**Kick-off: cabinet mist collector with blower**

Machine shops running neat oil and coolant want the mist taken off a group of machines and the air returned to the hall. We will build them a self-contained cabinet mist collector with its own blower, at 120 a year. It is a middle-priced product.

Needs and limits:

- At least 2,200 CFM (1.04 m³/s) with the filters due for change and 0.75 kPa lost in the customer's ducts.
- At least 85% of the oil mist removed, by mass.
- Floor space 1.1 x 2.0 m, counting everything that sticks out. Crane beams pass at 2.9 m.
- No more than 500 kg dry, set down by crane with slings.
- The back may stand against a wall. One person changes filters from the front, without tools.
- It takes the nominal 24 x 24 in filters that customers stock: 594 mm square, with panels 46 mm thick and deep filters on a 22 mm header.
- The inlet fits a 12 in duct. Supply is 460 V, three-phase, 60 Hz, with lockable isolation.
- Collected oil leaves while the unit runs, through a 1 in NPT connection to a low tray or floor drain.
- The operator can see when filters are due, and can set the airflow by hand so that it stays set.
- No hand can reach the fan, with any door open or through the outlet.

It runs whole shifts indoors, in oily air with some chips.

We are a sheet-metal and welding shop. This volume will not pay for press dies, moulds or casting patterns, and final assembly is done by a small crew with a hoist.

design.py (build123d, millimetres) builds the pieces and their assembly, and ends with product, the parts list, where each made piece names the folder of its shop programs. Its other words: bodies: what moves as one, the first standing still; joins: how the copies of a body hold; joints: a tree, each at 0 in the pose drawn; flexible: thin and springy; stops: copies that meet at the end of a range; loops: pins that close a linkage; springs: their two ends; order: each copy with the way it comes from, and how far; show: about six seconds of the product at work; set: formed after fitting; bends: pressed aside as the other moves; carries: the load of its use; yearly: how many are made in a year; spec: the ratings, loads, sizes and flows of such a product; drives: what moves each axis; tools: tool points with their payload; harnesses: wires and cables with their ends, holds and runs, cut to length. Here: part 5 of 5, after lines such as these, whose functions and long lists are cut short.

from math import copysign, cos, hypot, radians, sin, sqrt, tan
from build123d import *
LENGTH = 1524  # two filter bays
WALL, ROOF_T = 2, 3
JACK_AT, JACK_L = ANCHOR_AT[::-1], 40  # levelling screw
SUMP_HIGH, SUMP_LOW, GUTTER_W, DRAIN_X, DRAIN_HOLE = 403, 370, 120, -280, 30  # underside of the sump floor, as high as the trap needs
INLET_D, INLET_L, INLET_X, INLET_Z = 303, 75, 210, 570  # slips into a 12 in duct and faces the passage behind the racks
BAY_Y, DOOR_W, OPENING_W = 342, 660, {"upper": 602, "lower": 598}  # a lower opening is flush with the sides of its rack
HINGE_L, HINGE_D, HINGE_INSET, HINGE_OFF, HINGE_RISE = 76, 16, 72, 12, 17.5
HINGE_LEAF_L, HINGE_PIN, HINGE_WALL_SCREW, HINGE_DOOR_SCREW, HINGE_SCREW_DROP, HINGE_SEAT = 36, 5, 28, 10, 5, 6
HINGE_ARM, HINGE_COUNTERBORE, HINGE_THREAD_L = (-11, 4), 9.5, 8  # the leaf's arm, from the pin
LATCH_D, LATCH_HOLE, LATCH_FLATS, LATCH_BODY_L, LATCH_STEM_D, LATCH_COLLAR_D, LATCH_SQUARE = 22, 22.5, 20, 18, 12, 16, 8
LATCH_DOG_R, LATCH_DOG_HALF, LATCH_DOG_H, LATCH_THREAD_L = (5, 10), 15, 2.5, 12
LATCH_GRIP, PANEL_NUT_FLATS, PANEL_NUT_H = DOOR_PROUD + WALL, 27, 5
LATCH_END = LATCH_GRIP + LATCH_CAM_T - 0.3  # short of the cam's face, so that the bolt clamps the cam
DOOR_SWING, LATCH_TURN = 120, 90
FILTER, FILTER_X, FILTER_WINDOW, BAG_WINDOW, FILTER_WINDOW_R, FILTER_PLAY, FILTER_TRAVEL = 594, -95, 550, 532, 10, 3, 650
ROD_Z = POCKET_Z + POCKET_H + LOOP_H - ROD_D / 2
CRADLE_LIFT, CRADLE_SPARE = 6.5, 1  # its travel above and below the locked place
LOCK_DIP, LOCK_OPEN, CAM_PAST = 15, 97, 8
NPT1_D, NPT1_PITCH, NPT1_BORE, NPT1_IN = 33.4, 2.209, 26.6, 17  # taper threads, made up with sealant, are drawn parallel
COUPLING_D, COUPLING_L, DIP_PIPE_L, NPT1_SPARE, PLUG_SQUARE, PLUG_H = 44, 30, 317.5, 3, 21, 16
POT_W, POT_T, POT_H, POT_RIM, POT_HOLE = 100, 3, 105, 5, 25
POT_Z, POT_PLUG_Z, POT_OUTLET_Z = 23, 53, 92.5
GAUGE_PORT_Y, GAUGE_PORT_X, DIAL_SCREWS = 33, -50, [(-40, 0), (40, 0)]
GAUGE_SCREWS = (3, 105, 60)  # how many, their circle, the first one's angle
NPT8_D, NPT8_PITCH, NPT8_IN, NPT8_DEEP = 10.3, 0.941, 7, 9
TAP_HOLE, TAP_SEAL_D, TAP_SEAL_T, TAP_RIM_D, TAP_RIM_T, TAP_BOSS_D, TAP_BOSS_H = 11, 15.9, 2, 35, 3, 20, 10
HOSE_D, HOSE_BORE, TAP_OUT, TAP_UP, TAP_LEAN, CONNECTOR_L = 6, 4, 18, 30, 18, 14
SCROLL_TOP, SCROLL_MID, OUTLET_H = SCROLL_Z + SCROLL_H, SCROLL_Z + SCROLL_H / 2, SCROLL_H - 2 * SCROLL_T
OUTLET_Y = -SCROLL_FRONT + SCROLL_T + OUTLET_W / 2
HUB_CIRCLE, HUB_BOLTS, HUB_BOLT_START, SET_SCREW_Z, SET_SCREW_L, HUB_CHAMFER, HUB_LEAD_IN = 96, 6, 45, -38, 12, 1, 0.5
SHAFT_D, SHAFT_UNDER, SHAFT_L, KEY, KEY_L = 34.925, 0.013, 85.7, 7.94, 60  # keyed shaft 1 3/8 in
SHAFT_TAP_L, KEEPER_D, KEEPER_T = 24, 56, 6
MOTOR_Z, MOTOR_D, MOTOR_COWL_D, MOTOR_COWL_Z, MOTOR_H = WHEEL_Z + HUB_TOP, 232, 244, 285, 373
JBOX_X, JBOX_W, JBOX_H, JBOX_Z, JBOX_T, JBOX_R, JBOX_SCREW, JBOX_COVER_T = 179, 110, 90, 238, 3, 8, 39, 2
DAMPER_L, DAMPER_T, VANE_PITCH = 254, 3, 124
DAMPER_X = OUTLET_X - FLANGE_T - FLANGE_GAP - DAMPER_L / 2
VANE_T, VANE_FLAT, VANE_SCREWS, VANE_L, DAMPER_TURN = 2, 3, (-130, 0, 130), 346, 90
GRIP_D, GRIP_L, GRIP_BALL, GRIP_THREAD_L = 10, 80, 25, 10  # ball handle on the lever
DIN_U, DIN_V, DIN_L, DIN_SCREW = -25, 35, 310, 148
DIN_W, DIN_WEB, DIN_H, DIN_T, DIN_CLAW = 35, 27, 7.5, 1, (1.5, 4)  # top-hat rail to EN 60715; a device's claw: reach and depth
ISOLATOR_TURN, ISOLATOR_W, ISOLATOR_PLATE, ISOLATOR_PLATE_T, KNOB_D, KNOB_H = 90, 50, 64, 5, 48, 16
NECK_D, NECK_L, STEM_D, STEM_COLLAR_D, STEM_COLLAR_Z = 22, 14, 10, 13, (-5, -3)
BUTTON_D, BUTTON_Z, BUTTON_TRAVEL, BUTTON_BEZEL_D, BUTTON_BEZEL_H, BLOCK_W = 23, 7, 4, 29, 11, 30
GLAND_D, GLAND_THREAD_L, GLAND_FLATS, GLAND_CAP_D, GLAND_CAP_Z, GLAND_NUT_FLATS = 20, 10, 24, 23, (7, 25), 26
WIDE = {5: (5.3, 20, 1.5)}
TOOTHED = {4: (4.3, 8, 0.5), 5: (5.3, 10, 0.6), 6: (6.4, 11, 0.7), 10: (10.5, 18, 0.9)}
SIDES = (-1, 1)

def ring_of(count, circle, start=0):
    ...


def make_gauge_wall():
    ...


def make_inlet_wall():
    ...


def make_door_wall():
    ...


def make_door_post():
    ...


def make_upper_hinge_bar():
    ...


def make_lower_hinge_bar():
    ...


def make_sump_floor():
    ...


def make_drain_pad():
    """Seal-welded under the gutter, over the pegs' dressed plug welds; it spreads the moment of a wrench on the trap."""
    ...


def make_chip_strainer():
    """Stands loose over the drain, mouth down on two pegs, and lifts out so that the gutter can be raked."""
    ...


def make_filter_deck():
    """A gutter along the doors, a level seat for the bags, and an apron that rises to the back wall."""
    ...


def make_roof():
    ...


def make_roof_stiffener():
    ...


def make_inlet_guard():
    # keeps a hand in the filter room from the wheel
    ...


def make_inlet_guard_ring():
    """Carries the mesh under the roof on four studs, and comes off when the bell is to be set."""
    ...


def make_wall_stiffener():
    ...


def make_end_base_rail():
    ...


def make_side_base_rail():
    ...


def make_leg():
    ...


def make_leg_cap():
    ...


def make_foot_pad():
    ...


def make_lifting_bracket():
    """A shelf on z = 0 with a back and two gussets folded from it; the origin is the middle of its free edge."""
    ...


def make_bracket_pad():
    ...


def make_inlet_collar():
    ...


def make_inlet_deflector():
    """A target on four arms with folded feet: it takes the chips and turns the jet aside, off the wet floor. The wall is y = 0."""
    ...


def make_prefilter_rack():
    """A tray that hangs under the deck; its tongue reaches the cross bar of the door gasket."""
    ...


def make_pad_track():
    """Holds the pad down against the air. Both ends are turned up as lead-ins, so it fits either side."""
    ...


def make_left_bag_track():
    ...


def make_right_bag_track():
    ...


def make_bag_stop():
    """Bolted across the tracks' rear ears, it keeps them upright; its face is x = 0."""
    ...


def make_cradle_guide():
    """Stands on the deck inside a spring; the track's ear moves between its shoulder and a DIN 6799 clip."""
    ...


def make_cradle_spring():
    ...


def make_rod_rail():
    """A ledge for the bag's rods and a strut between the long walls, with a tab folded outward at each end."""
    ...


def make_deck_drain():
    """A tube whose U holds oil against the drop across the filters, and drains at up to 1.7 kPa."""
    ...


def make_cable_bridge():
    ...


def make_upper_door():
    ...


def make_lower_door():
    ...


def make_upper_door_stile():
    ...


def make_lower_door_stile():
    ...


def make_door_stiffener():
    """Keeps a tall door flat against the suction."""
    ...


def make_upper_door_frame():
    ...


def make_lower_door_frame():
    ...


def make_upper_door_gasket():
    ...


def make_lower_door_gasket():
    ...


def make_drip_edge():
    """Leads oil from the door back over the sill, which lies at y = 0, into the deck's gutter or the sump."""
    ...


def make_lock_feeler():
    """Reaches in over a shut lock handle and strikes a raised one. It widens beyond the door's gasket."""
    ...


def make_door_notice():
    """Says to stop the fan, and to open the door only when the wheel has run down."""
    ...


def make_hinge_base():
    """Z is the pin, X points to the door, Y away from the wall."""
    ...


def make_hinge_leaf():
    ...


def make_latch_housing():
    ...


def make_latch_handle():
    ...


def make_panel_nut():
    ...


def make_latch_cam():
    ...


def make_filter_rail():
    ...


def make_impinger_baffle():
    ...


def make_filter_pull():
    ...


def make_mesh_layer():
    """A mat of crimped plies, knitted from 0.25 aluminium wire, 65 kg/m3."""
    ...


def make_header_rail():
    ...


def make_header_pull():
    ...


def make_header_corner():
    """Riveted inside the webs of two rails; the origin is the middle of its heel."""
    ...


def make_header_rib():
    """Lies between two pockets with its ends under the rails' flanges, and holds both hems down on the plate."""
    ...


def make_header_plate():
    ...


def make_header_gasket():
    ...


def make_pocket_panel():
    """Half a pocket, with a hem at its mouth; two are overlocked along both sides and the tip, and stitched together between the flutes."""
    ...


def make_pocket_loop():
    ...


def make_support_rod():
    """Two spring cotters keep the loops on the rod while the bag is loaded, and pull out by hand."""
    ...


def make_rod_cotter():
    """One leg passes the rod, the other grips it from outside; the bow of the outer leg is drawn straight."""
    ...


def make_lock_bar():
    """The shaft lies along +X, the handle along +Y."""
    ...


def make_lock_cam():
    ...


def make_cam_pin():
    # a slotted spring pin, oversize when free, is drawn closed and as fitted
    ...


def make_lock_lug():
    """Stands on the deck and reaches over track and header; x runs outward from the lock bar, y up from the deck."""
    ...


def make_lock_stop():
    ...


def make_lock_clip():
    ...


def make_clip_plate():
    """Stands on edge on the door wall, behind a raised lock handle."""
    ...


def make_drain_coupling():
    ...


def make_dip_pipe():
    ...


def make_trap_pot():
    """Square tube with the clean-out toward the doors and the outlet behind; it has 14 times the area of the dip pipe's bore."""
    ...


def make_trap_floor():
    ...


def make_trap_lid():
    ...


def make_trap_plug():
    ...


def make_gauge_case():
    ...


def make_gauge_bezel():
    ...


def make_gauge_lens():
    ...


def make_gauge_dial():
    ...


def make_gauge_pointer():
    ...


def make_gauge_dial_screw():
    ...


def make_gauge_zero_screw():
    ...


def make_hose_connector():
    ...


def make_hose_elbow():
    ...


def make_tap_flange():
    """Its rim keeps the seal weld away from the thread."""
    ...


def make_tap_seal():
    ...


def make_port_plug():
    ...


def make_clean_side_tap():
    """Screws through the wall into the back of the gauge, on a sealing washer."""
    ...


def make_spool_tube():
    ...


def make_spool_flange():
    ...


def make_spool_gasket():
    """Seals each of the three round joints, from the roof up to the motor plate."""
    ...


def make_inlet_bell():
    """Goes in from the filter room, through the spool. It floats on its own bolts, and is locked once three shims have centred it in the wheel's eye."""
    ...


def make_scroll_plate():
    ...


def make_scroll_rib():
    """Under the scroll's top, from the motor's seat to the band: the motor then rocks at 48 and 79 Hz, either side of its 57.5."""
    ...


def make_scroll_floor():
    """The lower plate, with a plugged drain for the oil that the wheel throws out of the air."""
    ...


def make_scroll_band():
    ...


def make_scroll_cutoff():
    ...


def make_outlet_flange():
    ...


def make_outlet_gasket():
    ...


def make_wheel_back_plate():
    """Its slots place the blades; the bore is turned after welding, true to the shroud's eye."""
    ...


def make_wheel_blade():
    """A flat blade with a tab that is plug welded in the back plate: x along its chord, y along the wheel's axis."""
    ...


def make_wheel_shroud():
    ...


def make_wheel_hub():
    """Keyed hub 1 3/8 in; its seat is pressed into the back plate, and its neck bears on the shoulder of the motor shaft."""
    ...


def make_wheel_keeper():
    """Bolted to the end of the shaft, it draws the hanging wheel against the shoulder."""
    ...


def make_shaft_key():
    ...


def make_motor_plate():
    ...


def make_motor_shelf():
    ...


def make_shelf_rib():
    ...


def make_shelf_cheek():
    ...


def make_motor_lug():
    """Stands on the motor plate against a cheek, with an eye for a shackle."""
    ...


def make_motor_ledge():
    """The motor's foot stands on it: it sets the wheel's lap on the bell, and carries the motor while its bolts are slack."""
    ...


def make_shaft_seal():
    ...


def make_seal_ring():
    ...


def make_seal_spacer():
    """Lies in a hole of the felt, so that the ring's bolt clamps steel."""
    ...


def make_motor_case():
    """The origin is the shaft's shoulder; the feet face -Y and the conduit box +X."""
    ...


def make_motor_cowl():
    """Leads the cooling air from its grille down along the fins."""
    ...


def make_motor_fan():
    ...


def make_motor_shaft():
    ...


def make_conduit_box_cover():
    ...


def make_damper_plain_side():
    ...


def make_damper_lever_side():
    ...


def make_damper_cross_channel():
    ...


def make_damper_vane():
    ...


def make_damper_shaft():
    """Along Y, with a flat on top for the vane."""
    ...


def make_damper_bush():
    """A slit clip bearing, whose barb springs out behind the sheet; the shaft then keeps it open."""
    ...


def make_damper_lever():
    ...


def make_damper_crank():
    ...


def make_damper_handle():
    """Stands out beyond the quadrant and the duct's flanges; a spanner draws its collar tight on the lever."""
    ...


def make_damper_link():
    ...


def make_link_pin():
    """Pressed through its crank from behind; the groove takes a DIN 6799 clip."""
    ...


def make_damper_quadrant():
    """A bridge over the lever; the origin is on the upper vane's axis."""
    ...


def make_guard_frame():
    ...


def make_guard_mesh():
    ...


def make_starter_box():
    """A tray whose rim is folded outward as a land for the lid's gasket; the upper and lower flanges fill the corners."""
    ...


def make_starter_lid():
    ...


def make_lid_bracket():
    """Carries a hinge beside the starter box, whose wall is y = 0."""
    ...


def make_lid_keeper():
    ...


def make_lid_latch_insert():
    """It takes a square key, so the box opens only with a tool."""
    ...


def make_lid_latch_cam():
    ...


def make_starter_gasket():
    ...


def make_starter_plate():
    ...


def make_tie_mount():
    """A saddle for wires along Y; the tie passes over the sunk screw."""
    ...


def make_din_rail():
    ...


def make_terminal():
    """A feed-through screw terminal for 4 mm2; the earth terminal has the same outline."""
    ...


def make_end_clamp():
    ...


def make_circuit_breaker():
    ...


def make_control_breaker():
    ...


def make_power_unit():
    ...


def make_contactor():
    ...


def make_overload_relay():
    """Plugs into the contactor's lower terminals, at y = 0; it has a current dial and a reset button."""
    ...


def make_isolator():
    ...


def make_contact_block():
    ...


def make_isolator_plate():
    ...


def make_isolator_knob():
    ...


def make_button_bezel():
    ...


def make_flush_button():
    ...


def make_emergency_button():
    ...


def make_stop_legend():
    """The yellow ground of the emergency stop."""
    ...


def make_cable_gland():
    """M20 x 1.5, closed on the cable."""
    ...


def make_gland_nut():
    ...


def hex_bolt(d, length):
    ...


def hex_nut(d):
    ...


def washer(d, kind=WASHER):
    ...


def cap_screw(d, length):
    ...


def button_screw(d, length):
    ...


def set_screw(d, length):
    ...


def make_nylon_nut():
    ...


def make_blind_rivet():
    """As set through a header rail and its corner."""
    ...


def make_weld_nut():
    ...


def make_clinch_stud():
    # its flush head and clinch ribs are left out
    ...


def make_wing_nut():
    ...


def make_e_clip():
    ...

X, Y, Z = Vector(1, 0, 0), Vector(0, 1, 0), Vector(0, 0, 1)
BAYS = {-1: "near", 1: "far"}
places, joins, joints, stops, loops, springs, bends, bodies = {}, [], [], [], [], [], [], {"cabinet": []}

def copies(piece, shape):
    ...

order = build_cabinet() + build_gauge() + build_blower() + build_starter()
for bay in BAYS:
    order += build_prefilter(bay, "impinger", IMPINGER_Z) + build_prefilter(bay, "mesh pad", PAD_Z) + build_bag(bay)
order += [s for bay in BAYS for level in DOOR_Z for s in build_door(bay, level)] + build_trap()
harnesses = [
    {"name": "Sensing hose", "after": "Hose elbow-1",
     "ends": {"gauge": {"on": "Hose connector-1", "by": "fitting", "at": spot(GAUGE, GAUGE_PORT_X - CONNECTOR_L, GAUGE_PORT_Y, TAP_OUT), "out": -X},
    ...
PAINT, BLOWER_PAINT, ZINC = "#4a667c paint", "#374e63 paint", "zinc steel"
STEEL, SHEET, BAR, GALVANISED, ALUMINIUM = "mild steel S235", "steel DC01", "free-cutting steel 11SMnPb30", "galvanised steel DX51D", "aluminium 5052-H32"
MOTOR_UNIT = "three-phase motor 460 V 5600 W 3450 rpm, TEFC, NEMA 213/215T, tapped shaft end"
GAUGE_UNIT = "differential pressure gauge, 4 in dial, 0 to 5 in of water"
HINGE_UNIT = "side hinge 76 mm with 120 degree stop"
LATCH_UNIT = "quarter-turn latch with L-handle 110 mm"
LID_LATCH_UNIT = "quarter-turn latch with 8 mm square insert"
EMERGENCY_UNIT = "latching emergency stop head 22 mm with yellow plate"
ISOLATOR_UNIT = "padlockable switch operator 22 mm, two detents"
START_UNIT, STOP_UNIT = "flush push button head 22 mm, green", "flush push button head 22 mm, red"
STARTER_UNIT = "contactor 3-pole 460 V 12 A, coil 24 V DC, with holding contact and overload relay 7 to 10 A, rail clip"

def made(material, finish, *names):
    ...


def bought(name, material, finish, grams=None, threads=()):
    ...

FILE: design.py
def thread(male, d, pitch, start, way, length):
    return {"male": male, "d": d, "pitch": pitch, "from": Vector(start), "to": Vector(start) + way * length}


BUTTON_THREAD = [thread(True, NECK_D, 1.5, (0, 0, 0), -Z, NECK_L)]
TAP_THREAD = [thread(True, NPT8_D, NPT8_PITCH, (0, 0, 0), -Z, NPT8_IN)]
HOUSING_THREAD = [thread(True, LATCH_D, 1.5, (0, 0, 0), Z, LATCH_BODY_L)]
SPINDLE_THREAD = [thread(False, 6, 1, (0, 0, LATCH_END), -Z, LATCH_THREAD_L)]

if __name__ == "__main__":
    assembly = Compound(children=[
        *copies("Gauge wall", make_gauge_wall()),  # Gauge wall
        *copies("Inlet wall", make_inlet_wall()),  # Inlet wall
        *copies("Door wall", make_door_wall()),  # Door wall
        *copies("Wall stiffener", make_wall_stiffener()),  # Wall stiffener
        *copies("Tap flange", make_tap_flange()),  # Tap flange
        *copies("Inlet collar", make_inlet_collar()),  # Inlet collar
        *copies("Inlet deflector", make_inlet_deflector()),  # Inlet deflector
        *copies("Cable bridge", make_cable_bridge()),  # Cable bridge
        *copies("Sump floor", make_sump_floor()),  # Sump floor
        *copies("Strainer peg", make_lock_stop()),  # Strainer peg
        *copies("Chip strainer", make_chip_strainer()),  # Chip strainer
        *copies("Drain pad", make_drain_pad()),  # Drain pad
        *copies("Drain coupling", make_drain_coupling()),  # Drain coupling
        *copies("Upper door frame", make_upper_door_frame()),  # Upper door frame
        *copies("Lower door frame", make_lower_door_frame()),  # Lower door frame
        *copies("Door post", make_door_post()),  # Door post
        *copies("Upper hinge bar", make_upper_hinge_bar()),  # Upper hinge bar
        *copies("Lower hinge bar", make_lower_hinge_bar()),  # Lower hinge bar
        *copies("Lock stop", make_lock_stop()),  # Lock stop
        *copies("Clip plate", make_clip_plate()),  # Clip plate
        *copies("Lock clip", make_lock_clip()),  # Lock clip
        *copies("Rod rail", make_rod_rail()),  # Rod rail
        *copies("Roof", make_roof()),  # Roof
        *copies("Roof stiffener", make_roof_stiffener()),  # Roof stiffener
        *copies("Weld nut", make_weld_nut()),  # Weld nut
        *copies("Inlet guard", make_inlet_guard()),  # Inlet guard
        *copies("Inlet guard ring", make_inlet_guard_ring()),  # Inlet guard ring
        *copies("Bracket pad", make_bracket_pad()),  # Bracket pad
        *copies("Lifting bracket", make_lifting_bracket()),  # Lifting bracket
        *copies("End base rail", make_end_base_rail()),  # End base rail
        *copies("Side base rail", make_side_base_rail()),  # Side base rail
        *copies("Filter deck", make_filter_deck()),  # Filter deck
        *copies("Prefilter rack", make_prefilter_rack()),  # Prefilter rack
        *copies("Pad track", make_pad_track()),  # Pad track
        *copies("Cradle guide", make_cradle_guide()),  # Cradle guide
        *copies("Cradle spring", make_cradle_spring()),  # Cradle spring
        *copies("Left bag track", make_left_bag_track()),  # Left bag track
        *copies("Right bag track", make_right_bag_track()),  # Right bag track
        *copies("Bag stop", make_bag_stop()),  # Bag stop
        *copies("Lock lug", make_lock_lug()),  # Lock lug
        *copies("Deck drain", make_deck_drain()),  # Deck drain
        *copies("Leg", make_leg()),  # Leg
        *copies("Leg cap", make_leg_cap()),  # Leg cap
        *copies("Foot pad", make_foot_pad()),  # Foot pad
        *copies("Upper door", make_upper_door()),  # Upper door
        *copies("Upper door gasket", make_upper_door_gasket()),  # Upper door gasket
        *copies("Drip edge", make_drip_edge()),  # Drip edge
        *copies("Door stiffener", make_door_stiffener()),  # Door stiffener
        *copies("Lock feeler", make_lock_feeler()),  # Lock feeler
        *copies("Door notice", make_door_notice()),  # Door notice
        *copies("Upper door stile", make_upper_door_stile()),  # Upper door stile
        *copies("Lower door stile", make_lower_door_stile()),  # Lower door stile
        *copies("Hinge base", make_hinge_base()),  # Hinge base
        *copies("Hinge leaf", make_hinge_leaf()),  # Hinge leaf
        *copies("Latch housing", make_latch_housing()),  # Latch housing
        *copies("Panel nut", make_panel_nut()),  # Panel nut
        *copies("Latch handle", make_latch_handle()),  # Latch handle
        *copies("Latch cam", make_latch_cam()),  # Latch cam
        *copies("Lower door", make_lower_door()),  # Lower door
        *copies("Lower door gasket", make_lower_door_gasket()),  # Lower door gasket
        *copies("Gauge pointer", make_gauge_pointer()),  # Gauge pointer
        *copies("Gauge case", make_gauge_case()),  # Gauge case
        *copies("Gauge bezel", make_gauge_bezel()),  # Gauge bezel
        *copies("Gauge lens", make_gauge_lens()),  # Gauge lens
        *copies("Gauge dial", make_gauge_dial()),  # Gauge dial
        *copies("Gauge dial screw", make_gauge_dial_screw()),  # Gauge dial screw
        *copies("Gauge zero screw", make_gauge_zero_screw()),  # Gauge zero screw
        *copies("Port plug", make_port_plug()),  # Port plug
        *copies("Hose connector", make_hose_connector()),  # Hose connector
        *copies("Clean side tap", make_clean_side_tap()),  # Clean side tap
        *copies("Tap seal", make_tap_seal()),  # Tap seal
        *copies("Hose elbow", make_hose_elbow()),  # Hose elbow
        *copies("Scroll plate", make_scroll_plate()),  # Scroll plate
        *copies("Scroll rib", make_scroll_rib()),  # Scroll rib
        *copies("Scroll floor", make_scroll_floor()),  # Scroll floor
        *copies("Scroll band", make_scroll_band()),  # Scroll band
        *copies("Scroll cutoff", make_scroll_cutoff()),  # Scroll cutoff
        *copies("Outlet flange", make_outlet_flange()),  # Outlet flange
        *copies("Outlet gasket", make_outlet_gasket()),  # Outlet gasket
        *copies("Inlet bell", make_inlet_bell()),  # Inlet bell
        *copies("Spool tube", make_spool_tube()),  # Spool tube
        *copies("Spool flange", make_spool_flange()),  # Spool flange
        *copies("Spool gasket", make_spool_gasket()),  # Spool gasket
        *copies("Motor plate", make_motor_plate()),  # Motor plate
        *copies("Motor shelf", make_motor_shelf()),  # Motor shelf
        *copies("Shelf rib", make_shelf_rib()),  # Shelf rib
        *copies("Shelf cheek", make_shelf_cheek()),  # Shelf cheek
        *copies("Motor lug", make_motor_lug()),  # Motor lug
        *copies("Motor ledge", make_motor_ledge()),  # Motor ledge
        *copies("Shaft seal", make_shaft_seal()),  # Shaft seal
        *copies("Seal ring", make_seal_ring()),  # Seal ring
        *copies("Seal spacer", make_seal_spacer()),  # Seal spacer
        *copies("Motor case", make_motor_case()),  # Motor case
        *copies("Motor cowl", make_motor_cowl()),  # Motor cowl
        *copies("Motor shaft", make_motor_shaft()),  # Motor shaft
        *copies("Motor fan", make_motor_fan()),  # Motor fan
        *copies("Shaft key", make_shaft_key()),  # Shaft key
        *copies("Wheel back plate", make_wheel_back_plate()),  # Wheel back plate
        *copies("Wheel shroud", make_wheel_shroud()),  # Wheel shroud
        *copies("Wheel hub", make_wheel_hub()),  # Wheel hub
        *copies("Wheel keeper", make_wheel_keeper()),  # Wheel keeper
        *copies("Wheel blade", make_wheel_blade()),  # Wheel blade
        *copies("Damper plain side", make_damper_plain_side()),  # Damper plain side
        *copies("Damper lever side", make_damper_lever_side()),  # Damper lever side
        *copies("Damper cross channel", make_damper_cross_channel()),  # Damper cross channel
        *copies("Damper bush", make_damper_bush()),  # Damper bush
        *copies("Damper shaft", make_damper_shaft()),  # Damper shaft
        *copies("Damper crank", make_damper_crank()),  # Damper crank
        *copies("Damper lever", make_damper_lever()),  # Damper lever

        *copies("Damper handle", make_damper_handle()),  # Damper handle
        *copies("Damper vane", make_damper_vane()),  # Damper vane
        *copies("Link pin", make_link_pin()),  # Link pin
        *copies("Damper link", make_damper_link()),  # Damper link
        *copies("Damper quadrant", make_damper_quadrant()),  # Damper quadrant
        *copies("Guard frame", make_guard_frame()),  # Guard frame
        *copies("Guard mesh", make_guard_mesh()),  # Guard mesh
        *copies("Starter box", make_starter_box()),  # Starter box
        *copies("Tie mount", make_tie_mount()),  # Tie mount
        *copies("DIN rail", make_din_rail()),  # DIN rail
        *copies("Terminal", make_terminal()),  # Terminal
        *copies("Earth terminal", make_terminal()),  # Earth terminal
        *copies("End clamp", make_end_clamp()),  # End clamp
        *copies("Circuit breaker", make_circuit_breaker()),  # Circuit breaker
        *copies("Control breaker", make_control_breaker()),  # Control breaker
        *copies("Power unit", make_power_unit()),  # Power unit
        *copies("Contactor", make_contactor()),  # Contactor
        *copies("Overload relay", make_overload_relay()),  # Overload relay
        *copies("Starter plate", make_starter_plate()),  # Starter plate
        *copies("Isolator plate", make_isolator_plate()),  # Isolator plate
        *copies("Isolator knob", make_isolator_knob()),  # Isolator knob
        *copies("Isolator", make_isolator()),  # Isolator
        *copies("Start bezel", make_button_bezel()),  # Start bezel
        *copies("Start button", make_flush_button()),  # Start button
        *copies("Start contact", make_contact_block()),  # Start contact
        *copies("Stop bezel", make_button_bezel()),  # Stop bezel
        *copies("Stop button", make_flush_button()),  # Stop button
        *copies("Stop contact", make_contact_block()),  # Stop contact
        *copies("Emergency bezel", make_button_bezel()),  # Emergency bezel
        *copies("Emergency button", make_emergency_button()),  # Emergency button
        *copies("Emergency contact", make_contact_block()),  # Emergency contact
        *copies("Stop legend", make_stop_legend()),  # Stop legend
        *copies("Cable gland", make_cable_gland()),  # Cable gland
        *copies("Gland nut", make_gland_nut()),  # Gland nut
        *copies("Starter lid", make_starter_lid()),  # Starter lid
        *copies("Starter gasket", make_starter_gasket()),  # Starter gasket
        *copies("Lid bracket", make_lid_bracket()),  # Lid bracket
        *copies("Lid keeper", make_lid_keeper()),  # Lid keeper
        *copies("Lid latch housing", make_latch_housing()),  # Lid latch housing
        *copies("Lid latch insert", make_lid_latch_insert()),  # Lid latch insert
        *copies("Lid latch cam", make_lid_latch_cam()),  # Lid latch cam
        *copies("Conduit box cover", make_conduit_box_cover()),  # Conduit box cover
        *copies("Filter rail", make_filter_rail()),  # Filter rail
        *copies("Impinger baffle", make_impinger_baffle()),  # Impinger baffle
        *copies("Filter pull", make_filter_pull()),  # Filter pull
        *copies("Mesh layer", make_mesh_layer()),  # Mesh layer
        *copies("Lock bar", make_lock_bar()),  # Lock bar
        *copies("Lock cam", make_lock_cam()),  # Lock cam
        *copies("Cam pin", make_cam_pin()),  # Cam pin
        *copies("Header rail", make_header_rail()),  # Header rail
        *copies("Header pull", make_header_pull()),  # Header pull
        *copies("Header corner", make_header_corner()),  # Header corner
        *copies("Header rib", make_header_rib()),  # Header rib
        *copies("Header plate", make_header_plate()),  # Header plate
        *copies("Header gasket", make_header_gasket()),  # Header gasket
        *copies("Pocket panel", make_pocket_panel()),  # Pocket panel
        *copies("Pocket loop", make_pocket_loop()),  # Pocket loop
        *copies("Support rod", make_support_rod()),  # Support rod
        *copies("Rod cotter", make_rod_cotter()),  # Rod cotter
        *copies("Dip pipe", make_dip_pipe()),  # Dip pipe
        *copies("Trap pot", make_trap_pot()),  # Trap pot
        *copies("Trap floor", make_trap_floor()),  # Trap floor
        *copies("Trap lid", make_trap_lid()),  # Trap lid
        *copies("Trap plug", make_trap_plug()),  # Trap plug
        *copies("Blind rivet", make_blind_rivet()),  # Blind rivet
        *copies("Bolt M10x16", hex_bolt(10, 16)),  # Bolt M10x16
        *copies("Bolt M10x25", hex_bolt(10, 25)),  # Bolt M10x25
        *copies("Bolt M10x30", hex_bolt(10, 30)),  # Bolt M10x30
        *copies("Bolt M10x40", hex_bolt(10, JACK_L)),  # Bolt M10x40
        *copies("Bolt M5x10", hex_bolt(5, 10)),  # Bolt M5x10
        *copies("Bolt M6x12", hex_bolt(6, 12)),  # Bolt M6x12
        *copies("Bolt M6x20", hex_bolt(6, 20)),  # Bolt M6x20
        *copies("Bolt M8x20", hex_bolt(8, 20)),  # Bolt M8x20
        *copies("E-clip", make_e_clip()),  # E-clip
        *copies("Earth stud", make_clinch_stud()),  # Earth stud
        *copies("Lock nut M10", make_nylon_nut()),  # Lock nut M10
        *copies("Nut M10", hex_nut(10)),  # Nut M10
        *copies("Nut M6", hex_nut(6)),  # Nut M6
        *copies("Screw M3x8", button_screw(3, 8)),  # Screw M3x8
        *copies("Screw M4x6", button_screw(4, 6)),  # Screw M4x6
        *copies("Screw M4x8", button_screw(4, 8)),  # Screw M4x8
        *copies("Screw M5x10", cap_screw(5, 10)),  # Screw M5x10
        *copies("Screw M5x16", cap_screw(5, 16)),  # Screw M5x16
        *copies("Screw M5x8", button_screw(5, 8)),  # Screw M5x8
        *copies("Set screw", set_screw(8, SET_SCREW_L)),  # Set screw
        *copies("Stud M6x20", make_clinch_stud()),  # Stud M6x20
        *copies("Toothed washer M10", washer(10, TOOTHED)),  # Toothed washer M10
        *copies("Toothed washer M4", washer(4, TOOTHED)),  # Toothed washer M4
        *copies("Toothed washer M5", washer(5, TOOTHED)),  # Toothed washer M5
        *copies("Toothed washer M6", washer(6, TOOTHED)),  # Toothed washer M6
        *copies("Washer M10", washer(10)),  # Washer M10
        *copies("Washer M6", washer(6)),  # Washer M6
        *copies("Washer M8", washer(8)),  # Washer M8
        *copies("Wide washer M5", washer(5, WIDE)),  # Wide washer M5
        *copies("Wing nut", make_wing_nut()),  # Wing nut
    ])

product = {
    "name": "Cabinet mist collector with blower, 2,500 CFM",
    "yearly": 120,
    "pieces": {
        **made(STEEL, PAINT, "Gauge wall", "Inlet wall", "Door wall", "Sump floor", "Filter deck", "Roof", "Roof stiffener", "Wall stiffener",
               "End base rail", "Side base rail", "Leg", "Leg cap", "Foot pad", "Lifting bracket", "Bracket pad", "Inlet collar", "Prefilter rack",
               "Pad track", "Rod rail", "Deck drain", "Cable bridge", "Lock lug", "Lock stop", "Clip plate", "Cradle guide", "Upper door frame",
               "Lower door frame", "Door post", "Upper hinge bar", "Lower hinge bar", "Inlet deflector", "Chip strainer", "Inlet guard ring",
               "Upper door stile", "Lower door stile", "Lock feeler", "Trap pot", "Trap floor", "Trap lid", "Lid bracket", "Lid keeper"),
        "Strainer peg": {"folder": "lock_stop", "material": STEEL, "finish": PAINT},
        **made(SHEET, PAINT, "Upper door", "Lower door", "Door stiffener", "Drip edge", "Starter box", "Starter lid"),
        **made("foam", "black rubber", "Upper door gasket", "Lower door gasket", "Header gasket", "Starter gasket"),  # soft closed-cell nitrile, about 30 kPa at 30%
        **made(ALUMINIUM, "aluminium", "Filter rail", "Impinger baffle", "Filter pull"),
        **made(GALVANISED, ZINC, "Header rail", "Header pull", "Header corner", "Header rib", "Header plate", "Damper vane", "Starter plate", "Seal ring"),
        **made("felt", "#e8d77a plastic", "Pocket panel"),  # glass fibre mat on a nonwoven backing
        **made("fabric", "white plastic", "Pocket loop"),
        **made("felt", "grey plastic", "Shaft seal"),
        **made("rubber NBR", "black rubber", "Spool gasket", "Outlet gasket"),
        **made(STEEL, ZINC, "Lock bar", "Damper shaft", "Damper lever", "Damper crank", "Damper link", "Damper quadrant", "Guard frame",
               "Wheel keeper", "Left bag track", "Right bag track", "Bag stop"),
        **made("stainless steel 304", "stainless steel", "Cradle spring"),
        **made(BAR, ZINC, "Support rod", "Lock cam", "Link pin"),
        **made(STEEL, BLOWER_PAINT, "Spool tube", "Spool flange", "Scroll floor", "Scroll plate", "Scroll rib", "Scroll band", "Scroll cutoff", "Outlet flange",
               "Motor plate", "Motor shelf", "Motor ledge", "Motor lug", "Shelf rib", "Shelf cheek", "Damper plain side", "Damper lever side", "Damper cross channel"),
        **made(SHEET, BLOWER_PAINT, "Inlet bell"),
        **made("aluminium 5083", "aluminium", "Wheel back plate", "Wheel blade", "Wheel shroud"),
        **made("steel C45", "blackened steel", "Wheel hub"),
        **made(STEEL, PAINT, "Drain pad"),
        "Motor case": bought(MOTOR_UNIT, "steel", "#23272e paint", 44000,
                             [thread(False, 4, 0.7, (JBOX_X, 0, JBOX_Z + s * JBOX_SCREW), -X, 10) for s in SIDES]),
        "Motor cowl": bought(MOTOR_UNIT, "steel", BLOWER_PAINT, 1000),
        "Motor fan": bought(MOTOR_UNIT, "PP-GF30", "white plastic", 200),
        "Motor shaft": bought(MOTOR_UNIT, "steel", "steel", 12800, [thread(False, 10, 1.5, (0, 0, -SHAFT_L), Z, SHAFT_TAP_L)]),
        "Conduit box cover": bought("conduit box cover 110 x 90", "steel", "#23272e paint"),  # it comes with the motor
        "Seal spacer": bought("spacer washer 5.5 x 10 x 2.5", "steel", ZINC),
        "Wide washer M5": bought("fender washer 5.3 x 20 x 1.5", "steel", ZINC),
        "Shaft key": bought("square key 5/16 x 2 3/8 in", "steel", "steel"),
        "Gauge case": bought(GAUGE_UNIT, "aluminium", "#2c3238 paint", 400,
                             [*(thread(False, NPT8_D, NPT8_PITCH, (GAUGE_PORT_X, s * GAUGE_PORT_Y, TAP_OUT), X, NPT8_DEEP) for s in SIDES),
                              thread(False, NPT8_D, NPT8_PITCH, (0, 0, 0), Z, NPT8_DEEP),
                              *(thread(False, 3, 0.5, p, Z, 8) for p in ring_of(*GAUGE_SCREWS))]),
        "Gauge bezel": bought(GAUGE_UNIT, "aluminium", "black paint"),
        "Gauge lens": bought(GAUGE_UNIT, "acrylic", "clear"),
        "Gauge dial": bought(GAUGE_UNIT, "aluminium", "white paint"),
        "Gauge pointer": bought(GAUGE_UNIT, "aluminium", "#c0281e paint"),
        "Gauge dial screw": bought(GAUGE_UNIT, "steel", "blackened steel"),
        "Gauge zero screw": bought(GAUGE_UNIT, "steel", ZINC),
        "Hose connector": bought("push-in fitting 6 mm x 1/8 NPT, straight", "brass", "nickel", threads=TAP_THREAD),
        "Hose elbow": bought("tube fitting 6 mm x 1/8 NPT, elbow", "brass", "nickel", threads=TAP_THREAD),
        "Port plug": bought("socket pipe plug 1/8 NPT", "brass", "brass", threads=TAP_THREAD),
        "Clean side tap": bought("static pressure tip 1/8 NPT", "brass", "brass",
                                 threads=[thread(True, NPT8_D, NPT8_PITCH, (0, 0, 0), -Z, NPT8_IN + WALL + TAP_SEAL_T)]),
        "Tap seal": bought("bonded sealing washer 1/8 in", "steel", ZINC),
        "Tap flange": bought("weld-on tank flange 1/8 NPT", STEEL, PAINT, threads=[thread(False, NPT8_D, NPT8_PITCH, (0, 0, 0), Z, TAP_BOSS_H)]),
        "Drain coupling": bought("weld half coupling 1 in NPT", STEEL, PAINT, threads=[thread(False, NPT1_D, NPT1_PITCH, (0, 0, 0), Z, 22)]),
        "Dip pipe": bought("pipe nipple 1 in schedule 40 x 12 1/2 in, NPT at one end", STEEL, PAINT,
                           threads=[thread(True, NPT1_D, NPT1_PITCH, (0, 0, DIP_PIPE_L), -Z, 24)]),
        "Trap plug": bought("square-head pipe plug 1 in NPT", "cast iron", ZINC, threads=[thread(True, NPT1_D, NPT1_PITCH, (0, 0, NPT1_SPARE), -Z, NPT1_IN + NPT1_SPARE)]),
        "Hinge base": bought(HINGE_UNIT, "zinc", "black paint"),
        "Hinge leaf": bought(HINGE_UNIT, "zinc", "black paint",
                             threads=[thread(False, 5, 0.8, (HINGE_OFF, -HINGE_SCREW_DROP, s * HINGE_DOOR_SCREW), -X, HINGE_THREAD_L) for s in SIDES]),
        "Latch housing": bought(LATCH_UNIT, "zinc", "black paint", threads=HOUSING_THREAD),
        "Latch handle": bought(LATCH_UNIT, "zinc", "black paint", threads=SPINDLE_THREAD),
        "Lid latch housing": bought(LID_LATCH_UNIT, "zinc", "black paint", threads=HOUSING_THREAD),
        "Lid latch insert": bought(LID_LATCH_UNIT, "zinc", "black paint", threads=SPINDLE_THREAD),
        "Lid latch cam": bought("latch cam 35 mm for an 8 mm square", "steel", ZINC),
        "Panel nut": bought("panel nut M22x1.5", "steel", ZINC, threads=[thread(False, LATCH_D, 1.5, (0, 0, 0), Z, PANEL_NUT_H)]),
        "Latch cam": bought("latch cam 45 mm for an 8 mm square", "steel", ZINC),
        "Lock clip": {**bought("tool clip for 10 mm rod", "spring steel", ZINC), "flexible": True},
        "Rod cotter": bought("spring cotter, 2 mm wire, for an 8 mm rod", "spring steel", ZINC),
        "Door notice": bought("self-adhesive warning sign 150 x 100 x 0.5", "aluminium", "#f2c811 paint"),
        "Damper handle": bought("gear lever handle 10 x 80 with ball knob and hexagon collar, M8", "steel", "blackened steel", 60, [thread(True, 8, 1.25, (0, 0, 0), -Z, GRIP_THREAD_L)]),
        "Mesh layer": bought("knitted aluminium mist eliminator mesh, wire 0.25, mat 592 x 592 x 11", "aluminium", "aluminium", 250),
        "Inlet guard": bought("welded wire mesh 25 x 25 x 3, cut to 408 round", STEEL, PAINT),
        "Guard mesh": bought("welded wire mesh 25 x 25 x 3, cut to 350 x 280", STEEL, ZINC),
        "Damper bush": bought("slit clip bearing 12 x 16 for 3 mm sheet", "acetal (POM)", "black plastic"),
        "DIN rail": bought(f"DIN rail {DIN_W} x {DIN_H} x {DIN_L}", "steel", ZINC),
        "Terminal": bought("feed-through terminal block 4 mm2 600 V 30 A, rail clip", "PA6 V0", "grey plastic", 10),
        "Earth terminal": bought("earth terminal block 4 mm2, rail clip", "PA6 V0", "#7fae2a plastic", 20),
        "End clamp": bought("end stop 6 mm, rail clip", "PA6 V0", "grey plastic", 5),
        "Circuit breaker": bought("circuit breaker 3-pole 480 V 16 A, curve D, rail clip", "PA6 V0", "light grey plastic", 360),
        "Contactor": bought(STARTER_UNIT, "PA6 V0", "dark grey plastic", 330),
        "Overload relay": bought(STARTER_UNIT, "PA6 V0", "light grey plastic", 130),
        "Isolator": bought("main switch 3-pole 600 V 25 A with mounting clip", "PA6 V0", "dark grey plastic", 160),
        "Control breaker": bought("circuit breaker 2-pole 480 V 2 A, curve D, rail clip", "PA6 V0", "light grey plastic", 240),
        "Power unit": bought("power supply, input 200 to 500 V, output 24 V DC 60 W, rail clip", "aluminium", "aluminium", 450),
        "Isolator plate": bought(ISOLATOR_UNIT, "PA6", "#f2c811 plastic", 30, BUTTON_THREAD),
        "Isolator knob": bought(ISOLATOR_UNIT, "PA6", "#c0281e plastic", 30),
        "Start contact": bought("switch block 1 NO 600 V with mounting clip", "PA6 V0", "dark grey plastic", 40),
        "Start bezel": bought(START_UNIT, "PA6", "black plastic", 15, BUTTON_THREAD),
        "Start button": bought(START_UNIT, "PA6", "#1f8a3b plastic"),
        **{f"{kind} contact": bought("switch block 1 NC 600 V with mounting clip", "PA6 V0", "dark grey plastic", 40) for kind in ("Stop", "Emergency")},
        "Stop bezel": bought(STOP_UNIT, "PA6", "black plastic", 15, BUTTON_THREAD),
        "Stop button": bought(STOP_UNIT, "PA6", "#c0281e plastic"),
        "Emergency bezel": bought(EMERGENCY_UNIT, "PA6", "black plastic", 15, BUTTON_THREAD),
        "Emergency button": bought(EMERGENCY_UNIT, "PA6", "#c0281e plastic"),
        "Stop legend": bought(EMERGENCY_UNIT, "PA6", "#f2c811 plastic"),
        "Tie mount": bought("cable tie saddle for an M4 screw", "PA6", "white plastic"),
        "Cable gland": bought("cable gland M20x1.5", "PA6", "black plastic", threads=[thread(True, GLAND_D, 1.5, (0, 0, 0), -Z, GLAND_THREAD_L)]),
        "Gland nut": bought("lock nut M20x1.5", "PA6", "black plastic", threads=[thread(False, GLAND_D, 1.5, (0, 0, 0), Z, PANEL_NUT_H)]),
        "Weld nut": bought("hexagon weld nut DIN 929 M10", STEEL, PAINT, threads=[thread(False, 10, 1.5, (0, 0, -1), Z, 8)]),
        **{f"Toothed washer M{d}": bought(f"toothed lock washer DIN 6798 A {bore}", "spring steel", ZINC) for d, (bore, _, _) in TOOTHED.items()},
        "Blind rivet": {**bought("blind rivet ISO 15979 3.2 x 8", "steel", ZINC), "set": True},
        "Cam pin": bought("spring pin ISO 8752 4x24", "spring steel", "blackened steel"),
        **{f"Bolt {size}": {"bought": f"ISO4017 {size}"} for size in ("M10x40", "M10x30", "M10x25", "M10x16", "M8x20", "M6x20", "M6x12", "M5x10")},
        **{f"Screw {size}": {"bought": f"ISO7380 {size}"} for size in ("M5x8", "M4x8", "M4x6", "M3x8")},
        **{f"Nut {size}": {"bought": f"ISO4032 {size}"} for size in ("M10", "M6")},
        **{f"Washer {size}": {"bought": f"ISO7089 {size}"} for size in ("M10", "M8", "M6")},
        "Lock nut M10": {"bought": "ISO7040 M10"},
        **{f"Screw {size}": {"bought": f"ISO4762 {size}"} for size in ("M5x16", "M5x10")},
        "Set screw": {"bought": "ISO4026 M8x12"},
        "Stud M6x20": {"bought": "STUD M6x20"},
        "Earth stud": {"bought": "STUD M6x20"},
        "Wing nut": {"bought": "DIN315 M6"},
        "E-clip": {"bought": "DIN6799 6"},
    },
    "bodies": bodies,
    "joins": joins,
    "joints": joints,
    "stops": stops,
    "loops": loops,
    "springs": springs,
    "bends": bends,
    "drives": [{"joint": "fan", "by": ["Motor case-1", "Motor shaft-1"], "rated": 15.5, "peak": 35, "speed": 3450 * 6, "brake": False}],
    "tools": [{"on": f"Support rod-{2 * k + 1}", "at": [FILTER_X, bay * BAY_Y, ROD_Z], "payload_kg": 12} for k, bay in enumerate(BAYS)],  # oil in a spent bag
    "carries": [{"on": [f"Support rod-{k}", f"Support rod-{k + 1}"], "newtons": 200} for k in (1, 3)],  # a soaked bag hangs on its rods
    "harnesses": harnesses,
    "order": order,
    "show": [
        {"move": {"isolator": ISOLATOR_TURN}, "seconds": 0.25},
        {"move": {"start button": BUTTON_TRAVEL}, "seconds": 0.15},
        {"move": {"start button": 0, "fan": 600, "pointer": 40}, "seconds": 1, "steady": True},
        {"move": {"fan": 1080, "damper": 70, "pointer": 12}, "seconds": 0.8, "steady": True},
        {"move": {"fan": 1560, "damper": 0, "pointer": 40}, "seconds": 0.8, "steady": True},
        {"move": {"stop button": BUTTON_TRAVEL, "fan": 1650}, "seconds": 0.15, "steady": True},
        {"move": {"stop button": 0, "isolator": 0, "fan": 1800, "pointer": 0}, "seconds": 0.4},
        {"move": {j["name"]: LATCH_TURN for j in joints if "latch" in j["name"]}, "seconds": 0.5},
        {"move": {j["name"]: DOOR_SWING for j in joints if j["name"].endswith(("door", "lid"))}, "seconds": 1},
        {"move": {j["name"]: LOCK_DIP + LOCK_OPEN for j in joints if j["name"].startswith("near lock")}, "seconds": 0.5},
        {"move": {"near cradle": CRADLE_LIFT}, "seconds": 0.15},
        {"move": {"near bag": 400, "near mesh pad": 280, "near impinger": 200}, "seconds": 1.2},
    ],
    "spec": {
        "size": [None, None, MOTOR_Z + MOTOR_H],
        "grams": 450000,
        "volts": 460,
        "watts": 5600,
        # the pressures are suction in cabinet and trap
        "flows": [{"of": "air", "bar": 0.024, "in": [INLET_X, LENGTH / 2 + 40, INLET_Z], "out": [DAMPER_X - DAMPER_L / 2 + 20, OUTLET_Y, SCROLL_MID]},
                  {"of": "oil", "bar": 0.02, "in": [DRAIN_X, 0, SUMP_LOW - 5], "out": [DRAIN_X + POT_W / 2 + NPT1_IN, 0, POT_OUTLET_Z], "bore": 25}],
        "work": [{"drive": "damper", "by": "hand", "out": "lower vane", "travel": DAMPER_TURN, "newtons": 1500}],
        "loads": [{"joint": "fan", "newton_metres": 15.5}],
        "mates": [["Wheel hub-1", "keyed hub 1 3/8 in"], ["Motor shaft-1", "keyed shaft 1 3/8 in"], ["Drain coupling-4", "1 NPT"], ["Starter box-1", "22 hole"]],
    },
}
